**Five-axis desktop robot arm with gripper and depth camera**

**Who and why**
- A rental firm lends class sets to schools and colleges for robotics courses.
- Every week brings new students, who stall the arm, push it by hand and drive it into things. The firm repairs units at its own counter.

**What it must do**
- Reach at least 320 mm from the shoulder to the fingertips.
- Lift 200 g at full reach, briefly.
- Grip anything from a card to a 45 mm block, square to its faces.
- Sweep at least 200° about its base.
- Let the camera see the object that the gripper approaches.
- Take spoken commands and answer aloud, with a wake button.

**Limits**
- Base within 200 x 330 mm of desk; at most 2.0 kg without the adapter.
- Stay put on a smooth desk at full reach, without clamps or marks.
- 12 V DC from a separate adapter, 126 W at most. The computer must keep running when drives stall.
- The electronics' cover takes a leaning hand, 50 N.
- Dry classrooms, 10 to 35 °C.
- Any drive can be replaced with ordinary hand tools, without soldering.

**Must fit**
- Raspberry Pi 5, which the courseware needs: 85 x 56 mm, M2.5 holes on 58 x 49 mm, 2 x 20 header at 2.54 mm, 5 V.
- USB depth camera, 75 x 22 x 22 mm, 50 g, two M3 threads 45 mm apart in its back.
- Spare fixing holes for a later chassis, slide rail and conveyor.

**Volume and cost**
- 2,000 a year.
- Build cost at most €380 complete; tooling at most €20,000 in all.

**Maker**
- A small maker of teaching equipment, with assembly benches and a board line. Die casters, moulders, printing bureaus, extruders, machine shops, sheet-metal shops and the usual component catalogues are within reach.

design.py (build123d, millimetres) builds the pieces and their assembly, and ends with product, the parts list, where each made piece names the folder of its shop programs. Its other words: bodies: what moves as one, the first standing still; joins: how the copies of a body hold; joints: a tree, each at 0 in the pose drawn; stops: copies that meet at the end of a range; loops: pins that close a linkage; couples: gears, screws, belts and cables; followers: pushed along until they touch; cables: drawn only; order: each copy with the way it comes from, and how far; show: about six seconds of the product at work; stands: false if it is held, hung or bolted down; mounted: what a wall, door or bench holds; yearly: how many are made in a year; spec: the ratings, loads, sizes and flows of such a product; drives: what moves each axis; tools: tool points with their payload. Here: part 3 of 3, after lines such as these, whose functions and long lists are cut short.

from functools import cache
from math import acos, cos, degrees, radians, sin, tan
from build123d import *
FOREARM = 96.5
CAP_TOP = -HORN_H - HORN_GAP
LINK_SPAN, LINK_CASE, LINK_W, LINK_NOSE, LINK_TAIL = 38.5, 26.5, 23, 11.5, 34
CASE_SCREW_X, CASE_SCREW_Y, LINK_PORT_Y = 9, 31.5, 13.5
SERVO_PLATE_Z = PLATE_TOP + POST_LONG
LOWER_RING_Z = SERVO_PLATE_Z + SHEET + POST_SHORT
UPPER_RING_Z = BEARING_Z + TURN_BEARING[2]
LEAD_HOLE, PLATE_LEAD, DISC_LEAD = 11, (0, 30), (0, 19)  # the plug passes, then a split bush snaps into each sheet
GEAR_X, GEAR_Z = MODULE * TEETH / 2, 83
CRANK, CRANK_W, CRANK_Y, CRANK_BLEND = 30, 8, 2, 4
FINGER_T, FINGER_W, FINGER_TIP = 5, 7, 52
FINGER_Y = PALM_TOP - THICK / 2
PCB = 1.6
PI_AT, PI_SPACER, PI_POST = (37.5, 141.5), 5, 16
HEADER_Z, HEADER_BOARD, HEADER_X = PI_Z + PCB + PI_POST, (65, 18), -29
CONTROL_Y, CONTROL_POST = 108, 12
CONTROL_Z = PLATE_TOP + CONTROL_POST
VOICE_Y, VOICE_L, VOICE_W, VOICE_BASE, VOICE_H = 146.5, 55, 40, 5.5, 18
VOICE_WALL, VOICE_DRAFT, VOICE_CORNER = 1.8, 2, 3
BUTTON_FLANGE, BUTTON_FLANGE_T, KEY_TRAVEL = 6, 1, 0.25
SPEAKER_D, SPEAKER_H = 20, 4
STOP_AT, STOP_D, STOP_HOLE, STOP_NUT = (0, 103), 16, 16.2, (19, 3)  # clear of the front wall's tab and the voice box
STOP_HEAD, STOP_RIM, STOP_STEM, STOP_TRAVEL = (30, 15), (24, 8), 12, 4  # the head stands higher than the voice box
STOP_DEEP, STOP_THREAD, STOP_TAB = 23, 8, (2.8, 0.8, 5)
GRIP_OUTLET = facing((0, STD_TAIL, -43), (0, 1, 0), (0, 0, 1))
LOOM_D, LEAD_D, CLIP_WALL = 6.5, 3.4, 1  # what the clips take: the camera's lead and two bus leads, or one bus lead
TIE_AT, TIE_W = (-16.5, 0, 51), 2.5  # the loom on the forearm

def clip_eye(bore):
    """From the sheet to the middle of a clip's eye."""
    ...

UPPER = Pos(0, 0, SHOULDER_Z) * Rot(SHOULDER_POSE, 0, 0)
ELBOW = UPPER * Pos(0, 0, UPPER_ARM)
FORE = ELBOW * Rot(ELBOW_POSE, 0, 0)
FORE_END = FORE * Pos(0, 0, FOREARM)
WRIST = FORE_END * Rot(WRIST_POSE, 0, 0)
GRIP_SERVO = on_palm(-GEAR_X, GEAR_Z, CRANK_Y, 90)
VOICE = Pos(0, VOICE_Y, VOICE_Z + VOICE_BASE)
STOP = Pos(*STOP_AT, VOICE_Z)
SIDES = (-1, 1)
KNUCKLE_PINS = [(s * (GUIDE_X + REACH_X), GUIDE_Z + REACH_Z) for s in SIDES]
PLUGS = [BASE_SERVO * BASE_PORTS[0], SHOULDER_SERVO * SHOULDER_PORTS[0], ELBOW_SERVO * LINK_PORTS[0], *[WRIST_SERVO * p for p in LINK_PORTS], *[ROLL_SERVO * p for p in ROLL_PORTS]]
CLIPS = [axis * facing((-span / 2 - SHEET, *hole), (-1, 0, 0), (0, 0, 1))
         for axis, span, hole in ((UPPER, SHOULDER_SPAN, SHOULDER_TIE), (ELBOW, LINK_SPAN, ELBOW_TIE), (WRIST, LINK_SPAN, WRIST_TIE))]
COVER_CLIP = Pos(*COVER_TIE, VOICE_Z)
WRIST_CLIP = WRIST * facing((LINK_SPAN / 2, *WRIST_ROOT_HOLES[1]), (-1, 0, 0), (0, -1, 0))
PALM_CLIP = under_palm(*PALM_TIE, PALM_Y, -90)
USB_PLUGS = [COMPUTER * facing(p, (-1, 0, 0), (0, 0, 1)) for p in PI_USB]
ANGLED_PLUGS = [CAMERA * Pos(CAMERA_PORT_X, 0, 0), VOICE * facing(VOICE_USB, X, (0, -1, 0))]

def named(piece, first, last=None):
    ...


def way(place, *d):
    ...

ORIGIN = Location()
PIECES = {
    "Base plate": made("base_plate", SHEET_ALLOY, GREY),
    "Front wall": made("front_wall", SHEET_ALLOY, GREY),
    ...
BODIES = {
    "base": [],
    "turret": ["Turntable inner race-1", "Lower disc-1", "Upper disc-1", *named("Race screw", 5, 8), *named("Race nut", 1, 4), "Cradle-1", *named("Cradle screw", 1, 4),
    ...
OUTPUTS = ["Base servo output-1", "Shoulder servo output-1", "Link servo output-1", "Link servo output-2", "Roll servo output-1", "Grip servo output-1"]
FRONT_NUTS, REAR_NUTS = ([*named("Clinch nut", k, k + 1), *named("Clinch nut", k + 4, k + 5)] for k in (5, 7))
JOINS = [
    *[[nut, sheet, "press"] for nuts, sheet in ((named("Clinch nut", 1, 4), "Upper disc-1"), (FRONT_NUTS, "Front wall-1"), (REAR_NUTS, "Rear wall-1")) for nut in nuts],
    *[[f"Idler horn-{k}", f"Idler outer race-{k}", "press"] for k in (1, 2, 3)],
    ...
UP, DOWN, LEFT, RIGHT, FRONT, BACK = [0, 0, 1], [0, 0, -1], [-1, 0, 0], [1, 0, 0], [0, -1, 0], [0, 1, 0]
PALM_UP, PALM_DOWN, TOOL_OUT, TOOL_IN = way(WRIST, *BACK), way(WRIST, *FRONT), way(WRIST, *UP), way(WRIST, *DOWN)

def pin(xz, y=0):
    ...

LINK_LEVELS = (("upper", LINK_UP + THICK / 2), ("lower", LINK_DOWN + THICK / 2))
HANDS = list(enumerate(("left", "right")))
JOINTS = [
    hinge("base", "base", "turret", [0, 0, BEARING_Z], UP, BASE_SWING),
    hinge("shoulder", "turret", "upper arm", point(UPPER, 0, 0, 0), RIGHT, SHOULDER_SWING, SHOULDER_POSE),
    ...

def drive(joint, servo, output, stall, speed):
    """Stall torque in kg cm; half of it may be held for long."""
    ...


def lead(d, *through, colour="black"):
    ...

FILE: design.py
def loom(shift):
    """The way of one of the three leads that run up the outside of the arm, from the cover's clip to the wrist's; they lie side by side along x.
    Each joint is passed next to its axis, in a loop of its own."""
    eye = (0, 0, clip_eye(LOOM_D))
    return [(body, Pos(shift, 0, 0) * place, p, heading) for body, place, p, heading in (
        ("base", COVER_CLIP, eye, FRONT), ("base", ORIGIN, (-48, 94, 75), (-0.1, -0.2, 1)), ("base", ORIGIN, (-54, 92, 108), (-0.1, -0.3, 1)), ("base", ORIGIN, (-54, 62, 121), (0.1, -1, -0.4)),
        ("turret", ORIGIN, (-42, 28, 91), (0.3, -1, -0.6)), ("turret", ORIGIN, (-36, 1, 83), FRONT),
        ("upper arm", UPPER, (-35, -11, -8), (0, -0.65, 0.75)), ("upper arm", UPPER, (-34.5, -13, 3), (0, 0.25, 1)), ("upper arm", CLIPS[0], eye, BACK),
        ("upper arm", CLIPS[1], eye, BACK), ("upper arm", ELBOW, (-29, 14, 4), (0, 0.1, 1)), ("forearm", FORE, (-29, 15, 10), (0.1, -0.2, 1)), ("forearm", FORE, (-22, 3, 33), (0.3, -0.3, 1)),
        ("forearm", FORE, TIE_AT, UP), ("forearm", FORE_END, (-23, 4, -28), (-0.3, 0.4, 1)), ("forearm", FORE_END, (-29, 15, -8), (-0.1, 0.2, 1)), ("wrist", WRIST, (-29, 14, -1), (0, -0.1, 1)),
        ("wrist", CLIPS[2], eye, BACK))]


BUS, USB = 1.5, 3  # the flat three-wire lead's thickness, and the round USB lead
FRONT_SOCKETS, LOOM_SOCKETS = [(x, -26, PCB + 2.5) for x in (-11.5, 0)], [(-25.5, y, PCB + 6) for y in (16.2, 23.2)]  # on the controller
LINK_SOCKET, HEADER_SOCKET = (-4, 23.5, PCB + 7), (-21, 9, PCB + 7)  # on their boards
LINK_PITCH = 2.5  # JST XH, six ways
CONTROL, HEADER = Pos(0, CONTROL_Y, CONTROL_Z), Pos(*PI_AT, HEADER_Z)
PANEL = LINK_SPAN / 2 + CAP_TOP + 0.3
TO_TIE = 14  # points of the loom as far as the forearm's tie
# Supply: a 12 V 12 A mains adapter (left out) plugs into the controller's 15 A XT30 socket; fuse F1 (12 A) follows, then a transistor that switch SW1 works.
#   It bears all six servos stalled (8.1 A) together with the full 5 V rail (2.4 A), so that no move or collision takes the computer down.
#   SW1 cuts every drive, and the computer too. The stop button cuts the drives alone: its opening contact lies in the coil circuit (5 V, 0.7 W) of relay K1.
#   One pole of K1 (10 A) bears the whole servo rail, the other holds its coil in. Once dropped, it stays off until the start key SW2 on the controller is pressed.
#   After a start the controller first lets each servo hold where it stands.
#   12 V servo rail, 8.1 A, in four branches with a 3 A fuse each, by three-wire leads (12 V, ground, data) of 0.5 mm2 with 3 A plugs:
#     F2, J2 -> base servo (1.5 A stalled);  F3, J3 -> through the turntable -> shoulder servo (2 A);
#     F4, J4 -> loom -> wrist pitch servo -> elbow servo (2.4 A);  F5, J9 -> loom -> roll servo -> grip servo (2.2 A).
#     Each servo holds its own H-bridge and potentiometer, and reports angle, voltage and temperature on the common data wire. There are no brakes.
#   5 V rail, 5 A: the controller's step-down converter -> link lead (with the serial line) -> header board -> computer's pin header; the computer feeds its cooler's fan.
#   5 V USB, 1.6 A: computer -> camera lead, in the loom -> depth camera; computer -> voice lead -> voice module -> loudspeaker leads.
#   3.3 V, 0.2 A: the controller's regulator -> microcontroller, bus driver, buzzer and the two spare sensor ports.
#   3.3 V, 0.15 A: the header board's short-proof regulator -> its three spare sensor ports, whose signals go to the computer's 3.3 V pins.
# The leads, with their plugs, clips and bushes
# Between plugs, clips and bushes the leads hang free; their points go with the nearest link
CABLES = [
    lead(BUS, ("base", CONTROL, FRONT_SOCKETS[1], FRONT), ("base", ORIGIN, (0, 62, 26), FRONT), ("base", PLUGS[0], (0, 0, 0), DOWN)),
    lead(BUS, ("base", CONTROL, FRONT_SOCKETS[0], FRONT), ("base", ORIGIN, (-8, 66, 28), (0.2, -1, 0.1)), ("base", ORIGIN, (-3, 40, 32), (0.2, -1, 0.4)), ("base", ORIGIN, (*PLATE_LEAD, SERVO_PLATE_Z), UP),
         ("base", ORIGIN, (-9, 33, 56), LEFT), ("base", ORIGIN, (-24, 24, 56), FRONT), ("turret", ORIGIN, (-11, 15, 56), RIGHT),
         ("turret", ORIGIN, (*DISC_LEAD, LOWER_RING_Z), UP), ("turret", ORIGIN, (*DISC_LEAD, UPPER_RING_Z), UP), ("turret", ORIGIN, (-1, 25, 84), (-0.3, 1, 0)),
         ("turret", ORIGIN, (-9, 37, 89), (-0.5, 0.1, 1)), ("turret", PLUGS[1], (0, 0, 0), DOWN)),
    lead(BUS, ("base", CONTROL, LOOM_SOCKETS[0], UP), ("base", ORIGIN, (-42, 126, 43), (-1, 0.1, 0.2)), ("base", ORIGIN, (-62, 127, 53), (-0.2, -0.1, 1)), *loom(-0.8)[:TO_TIE],
         ("forearm", FORE_END, (-16, 12, -35), (0.5, 0.8, 0.6)), ("forearm", FORE_END, (0, 16, -29), (1, 0, 0.2)), ("forearm", FORE_END, (16.5, 11, -25), (0.3, -1, 0.2)),
         ("forearm", FORE_END, (PANEL, -4.4, -LINK_PORT_Y), (-0.2, -0.4, 1))),
    lead(BUS, ("forearm", FORE_END, (PANEL, 4.4, -LINK_PORT_Y), (0.3, 0.6, -1)), ("forearm", FORE_END, (14, 12.7, -22), (-0.7, 0.3, -1)), ("forearm", FORE, (3, 14, FOREARM / 2), DOWN),
         ("forearm", FORE, (15, 12.5, 24), (0.6, -0.4, -1)), ("forearm", FORE, (PANEL, 4.4, LINK_PORT_Y), (-0.3, -0.4, -1))),
    lead(BUS, ("base", CONTROL, LOOM_SOCKETS[1], UP), ("base", ORIGIN, (-42, 131, 43), (-1, 0, 0.2)), ("base", ORIGIN, (-64, 129, 53), (-0.2, -0.1, 1)), *loom(-2.4),
         ("wrist", WRIST, (-26, 13, 31), (0.5, 0.6, 0.8)), ("wrist", WRIST, (-18, 15, 36), (1, -0.4, 0.2)), ("wrist", WRIST, (-16, 2, 35), (0, -1, -0.2)), ("wrist", PLUGS[6], (0, 0, 0), (0.9, -0.4, -1))),
    lead(BUS, ("wrist", PLUGS[5], (0, 0, 0), (0.3, 0.5, 1)), ("wrist", WRIST, (16.3, -9, 38), UP), ("wrist", WRIST_CLIP, (0, 0, clip_eye(LEAD_D)), BACK),
         ("wrist", WRIST, (13, -37, 45), (-0.4, -1, 0.1)), ("wrist", WRIST, (-3, -44, 51), (-1, 0.2, 0.4)), ("hand", WRIST, (-12, -25, 61), (-0.1, 1, 0.3)), ("hand", WRIST, (-9, -10, 66.5), (0.7, 0.8, 0.3)),
         ("hand", PALM_CLIP, (0, 0, clip_eye(LEAD_D)), FRONT), ("hand", WRIST, (12, -17, 70), (0.4, -1, 0.1)), ("hand", WRIST, (20, -29, 76), (0.6, -0.8, 0.6)),
         ("hand", WRIST, (24, -37, 82), (0, -1, 0.3)), ("hand", GRIP_SERVO * GRIP_OUTLET, (0, 0, 2), DOWN)),
    lead(USB, ("base", USB_PLUGS[0], (0, 0, 18), UP), ("base", ORIGIN, (-79, 146, 34), UP), ("base", ORIGIN, (-64, 138, 60), (1, -0.6, 0.4)), *loom(1.6),
         ("wrist", WRIST, (-27, 12, 37), (-0.2, 0.6, 1)), ("wrist", ANGLED_PLUGS[0], (0, -10, -3.5), BACK)),
    lead(USB, ("base", USB_PLUGS[1], (0, 0, 18), UP), ("base", ORIGIN, (-79, 170, 35), (0, 0.2, 1)), ("base", ORIGIN, (-65, 179, 59), (1, 0.3, 0.8)), ("base", ORIGIN, (-45, 178, 64), (1, -0.4, 0)),
         ("base", ANGLED_PLUGS[1], (0, -10, -3.5), BACK)),
    *[lead(1.3, ("base", CONTROL * core, LINK_SOCKET, UP), ("base", core, (-4, 131.5, 39), UP), ("base", core, (6, 141, 49), (1, 1, 0)), ("base", HEADER * core, HEADER_SOCKET, DOWN), colour=colour)
      for k, colour in enumerate(("red", "red", "black", "black", "white", "white")) for core in [Pos((k - 2.5) * LINK_PITCH, 0, 0)]],
    *[lead(1.3, ("base", CONTROL, (34, STOP_AT[1] - CONTROL_Y + s * LINK_PITCH / 2, PCB + 7), UP), ("base", STOP, (28, 2 * s, -18), LEFT),
           ("base", STOP, (STOP_TAB[0] / 2, 3 * s, -STOP_DEEP - STOP_TAB[2] / 2), LEFT)) for s in SIDES],
    *[lead(0.8, ("base", VOICE, (x - 6, 13, PCB + 4), UP), ("base", VOICE, (x - 4, 6, VOICE_H - VOICE_WALL - SPEAKER_H + 1.5), UP), colour=colour) for x, colour in ((-1, "red"), (1, "black"))],
]


def put(what, toward=UP, travel=30):
    return {"put": [what] if isinstance(what, str) else what, "from": toward, "travel": travel}


def first(*what):
    return {"put": list(what)}


def plugs(*numbers):
    return [put(f"Bus plug-{k}", way(PLUGS[k - 1], *UP), 8) for k in numbers]


def horns_on(k):
    """Both horns of pitch joint k. The bearing is first pressed into the idler, by its outer ring; the pair then slips onto the stub."""
    return [put(f"Drive horn-{k + 1}", LEFT, 10), {"group": f"idler {k}", "steps": [first(f"Idler horn-{k}"), put([f"Idler inner race-{k}", f"Idler outer race-{k}"], LEFT, 10)]},
            put(f"@idler {k}", RIGHT, 10)]


def horn_screws(k):
    return [put(f"Centre screw-{k + 1}", LEFT, 10), put(f"Idler screw-{k}", RIGHT, 10),
            put(named("Horn screw", 4 * k + 1, 4 * k + 4), LEFT, 10), put(named("Horn screw", 4 * k + 13, 4 * k + 16), RIGHT, 10)]


ARM_OUT, ARM_IN, FORE_OUT, FORE_IN = way(UPPER, *UP), way(UPPER, *DOWN), way(FORE, *UP), way(FORE, *DOWN)
# Only the shoulder's lead passes through holes: it is fed through the finished turntable, plug first, just before the two split bushes go in
# The other leads are plugged in link by link, and laid into their open clips at the end
ORDER = [
    first("Base plate-1"),
    # electronics
    put(named("Controller standoff", 1, 4)), put(named("Controller foot screw", 1, 4), DOWN, 15), put("Controller board-1"), put(named("Controller screw", 1, 4)),
    put(named("Computer spacer", 1, 4)), put(["Computer-1", "Computer ports-1", "Computer card-1", "Computer header-1", "Computer tails-1", "Computer cooler-1"]),
    put(named("Computer screw", 1, 4), DOWN, 20), put(named("Computer standoff", 1, 4)),
    {"group": "header board", "steps": [first("Header board-1"), put("Header socket-1", DOWN)]}, put("@header board"), put(named("Header screw", 1, 2)),
    put(named("Suction cup", 1, 4), DOWN, 15), put(named("Dome nut", 1, 4)),
    *[{"group": wall, "steps": [first(f"{wall}-1"), put(nuts[:2], UP, 5), put(nuts[2:], DOWN, 5)]} for wall, nuts in (("Front wall", FRONT_NUTS), ("Rear wall", REAR_NUTS))],
    put("@Front wall", UP, 60), put("@Rear wall", BACK, 40), put(named("Wall screw", 1, 4), DOWN, 15),
    {"group": "voice box", "steps": [
        first("Voice box base-1"), put(["Voice module-1", "Voice module key-1"]),
        {"group": "voice shell", "steps": [first("Voice box shell-1"), put("Loudspeaker-1", DOWN), {"put": ["Wake button-1"], "path": [[-6, 0, 0], [0, 0, -15]]}]}, put("@voice shell"),
        put(named("Shell screw", 1, 4)), put("Cover top-1", DOWN), put(named("Voice box screw", 1, 4), DOWN, 15),
        put(["Stop button-1", "Stop head-1"]), put("Stop nut-1", DOWN)]},
    put("@voice box"), put(named("Cover screw", 1, 4)), put("Cover clip-1", UP, 10), put(named("USB plug", 1, 2), LEFT, 20), put("Angled plug-2", LEFT, 15),
    # turntable: the bearing is clamped first; the base servo then comes from below, finds its place by the horn, and is screwed tight last
    {"group": "pedestal", "steps": [
        {"group": "turntable", "steps": [
            {"group": "upper disc", "steps": [first("Upper disc-1"), put(named("Clinch nut", 1, 4), DOWN, 5)]},
            first("Lower disc-1"), put("Drive horn-1", DOWN), put(named("Horn screw", 1, 4)), put(["Turntable inner race-1", "Turntable outer race-1"]), put("@upper disc"),
            put(named("Race screw", 5, 8)), put(named("Race nut", 1, 4), DOWN), put("Cradle-1"), put(named("Cradle screw", 1, 4))]},
        first("Servo plate-1"), put(named("Short standoff", 1, 4)), put(named("Long standoff", 1, 4), DOWN), put("Bearing ring-1"),
        put("@turntable"), put("Bearing ring-2", UP, 40), put(named("Race screw", 1, 4)),
        put(["Base servo-1", OUTPUTS[0]], DOWN, 60), put("Centre screw-1"), put(named("Ear washer", 1, 4), DOWN, 40), put(named("Ear screw", 1, 4), DOWN, 40),
        put("Turntable bush-1", DOWN, 10), put("Turntable bush-2", UP, 10), *plugs(1)]},
    put("@pedestal", UP, 50), put(named("Standoff screw", 1, 4), DOWN, 15),
    put(["Shoulder servo-1", "Shoulder servo shell-1", "Shoulder servo cover-1", OUTPUTS[1]]), put(named("Mount screw", 1, 4), LEFT, 10), put(named("Mount screw", 5, 8), RIGHT, 10),
    *plugs(2), *horns_on(1),
    # upper arm
    {"group": "upper arm", "steps": [first("Arm spacer-1"), put("Shoulder bracket-1", ARM_IN), put(named("Spacer screw", 1, 4), ARM_IN),
                                     put("Elbow bracket-1", ARM_OUT), put(named("Spacer screw", 5, 8), ARM_OUT)]},
    put("@upper arm", ARM_OUT, 50), *horn_screws(1),
    # forearm
    {"group": "forearm", "steps": [
        first("Forearm spacer-1"), put("Servo holder-1", FORE_IN), put(named("Spacer screw", 9, 12), FORE_IN), put("Servo holder-2", FORE_OUT), put(named("Spacer screw", 13, 16), FORE_OUT),
        put(["Link servo-1", OUTPUTS[2]], FORE_IN), put(["Link servo-2", OUTPUTS[3]], FORE_OUT), put(named("Holder screw", 1, 4), LEFT, 10), put(named("Holder screw", 5, 8), RIGHT, 10),
        *plugs(3, 4, 5), *horns_on(2), *horns_on(3)]},
    put("@forearm", ARM_OUT, 40), *horn_screws(2),
    # wrist
    {"group": "wrist", "steps": [
        {"group": "roll drive", "steps": [first("Roll servo-1", OUTPUTS[4]), *plugs(6, 7)]},
        first("Wrist bracket-1"), put("Wrist clip-1", LEFT, 10), put("@roll drive", TOOL_IN, 70), put(named("Mount screw", 9, 12), TOOL_OUT),
        put("Camera plate-1", PALM_UP), put(named("Camera plate screw", 1, 2), TOOL_IN),
        put(named("Camera plate nut", 1, 2), TOOL_OUT), put("Drive horn-5", TOOL_OUT), put("Centre screw-5", TOOL_OUT), put("Gripper flange-1", TOOL_OUT), put(named("Gripper horn screw", 1, 2), TOOL_OUT)]},
    put("@wrist", TOOL_OUT, 40), *horn_screws(3),
    # gripper
    {"group": "gripper", "steps": [
        first("Palm-1"), put("Palm clip-1", PALM_DOWN, 10), put(named("Grip standoff", 1, 4), PALM_DOWN), put(["Grip servo-1", OUTPUTS[5]], PALM_DOWN),
        put(named("Ear washer", 5, 6), way(WRIST, *LEFT), 15), put(named("Ear washer", 7, 8), way(WRIST, *RIGHT), 15), put(named("Grip servo screw", 1, 4), PALM_DOWN, 40),
        put("Drive horn-6", PALM_UP), put("Drive crank-1", PALM_UP), put("Centre screw-6", PALM_UP), put(named("Gripper horn screw", 3, 4), PALM_UP),
        put("Thrust spacer-1", PALM_UP), put("Idle crank-1", PALM_UP), put("Crank bush-1", PALM_UP), put("Bush screw-1", PALM_UP),
        put(named("Pivot spacer", 5, 6), PALM_DOWN), put(named("Finger", 1, 2), PALM_DOWN), put(named("Crank pin screw", 1, 2), PALM_UP), put(named("Lock nut", 5, 6), PALM_DOWN),
        put([*named("Pivot spacer", 1, 2), *named("Pivot washer", 1, 2)], PALM_UP), put(named("Guide link", 1, 2), PALM_UP), put(named("Pivot screw", 1, 4), PALM_UP),
        put([*named("Pivot spacer", 3, 4), *named("Pivot washer", 3, 4)], PALM_DOWN), put(named("Guide link", 3, 4), PALM_DOWN), put(named("Lock nut", 1, 4), PALM_DOWN),
        put(named("Finger pad", 1, 2), TOOL_OUT)]},
    put("@gripper", TOOL_OUT), put(named("Palm screw", 1, 2), PALM_UP),
    put(["Camera-1", "Camera face-1", "Camera projector-1", "Camera sensor-1", *named("Camera lens", 1, 2)], PALM_UP), put(named("Camera screw", 1, 2), TOOL_IN),
    put("Angled plug-1", TOOL_IN, 15), put(named("Cable clip", 1, 3), LEFT, 10), {"put": ["Cable tie-1"], "in_place": "tied"},
]
REACH_DOWN = {"shoulder": 71, "elbow": -12, "wrist pitch": 6}

product = {
    "name": "Desktop robot arm with depth camera",
    "yearly": 2000,
    "pieces": PIECES,
    "bodies": BODIES,
    "joins": JOINS,
    "joints": JOINTS,
    "stops": [{"joint": "wake button", "at": 0, "between": ["Wake button-1", "Voice box shell-1"]}, {"joint": "wake key", "at": KEY_TRAVEL, "between": ["Voice module key-1", "Voice module-1"]},
              {"joint": "stop button", "at": STOP_TRAVEL, "between": ["Stop head-1", "Stop button-1"]}],
    "followers": [{"joint": "wake key", "between": ["Voice module key-1", "Wake button-1"], "toward": -1}],  # the switch's own spring returns the key
    "loops": [{"between": [f"{level} {side} link", f"{side} finger"], "at": pin(KNUCKLE_PINS[k], y), "axis": PALM_UP} for level, y in LINK_LEVELS for k, side in HANDS],
    "couples": [{"follows": "right crank", "drive": "grip", "ratio": -1, "between": ["Idle crank-1", "Drive crank-1"]}],
    "drives": [
        drive("base", "Base servo-1", OUTPUTS[0], 20, 330),
        drive("shoulder", "Shoulder servo-1", OUTPUTS[1], 25, 300),
        drive("elbow", "Link servo-1", OUTPUTS[2], 17, 330),
        drive("wrist pitch", "Link servo-2", OUTPUTS[3], 17, 330),
        drive("wrist roll", "Roll servo-1", OUTPUTS[4], 15, 330),
        drive("grip", "Grip servo-1", OUTPUTS[5], 17, 300),
    ],
    # 200 g at full reach is a brief load: 65% of the shoulder's stall torque and 59% of the elbow's. For long it holds 80 g there
    "tools": [{"on": "Palm-1", "at": pin((0, GEAR_Z + CRANK + FINGER_TIP - 8), FINGER_Y), "payload_kg": 0.2}],
    "cables": CABLES,
    "order": ORDER,
    "mounted": named("Suction cup", 1, 4),  # at rest it stands by its weight; reaching out, it needs the cups' hold on the table
    "stands": False,
    "show": [
        {"move": {"base": -45, "grip": -20}, "seconds": 0.8},
        {"move": REACH_DOWN, "seconds": 1.2},
        {"move": {"grip": 35}, "seconds": 0.5},
        {"move": {"shoulder": 40, "elbow": -30, "wrist pitch": -25}, "seconds": 0.8},
        {"move": {"base": 80, "wrist roll": 90}, "seconds": 1.2},
        {"move": REACH_DOWN, "seconds": 0.8},
        {"move": {"grip": -10}, "seconds": 0.4},
        {"move": {"base": 0, "shoulder": 0, "elbow": 0, "wrist pitch": 0, "wrist roll": 0, "grip": 0}, "seconds": 1.2},
    ],
    "spec": {"grams": 1800, "volts": 12, "watts": 126},
}
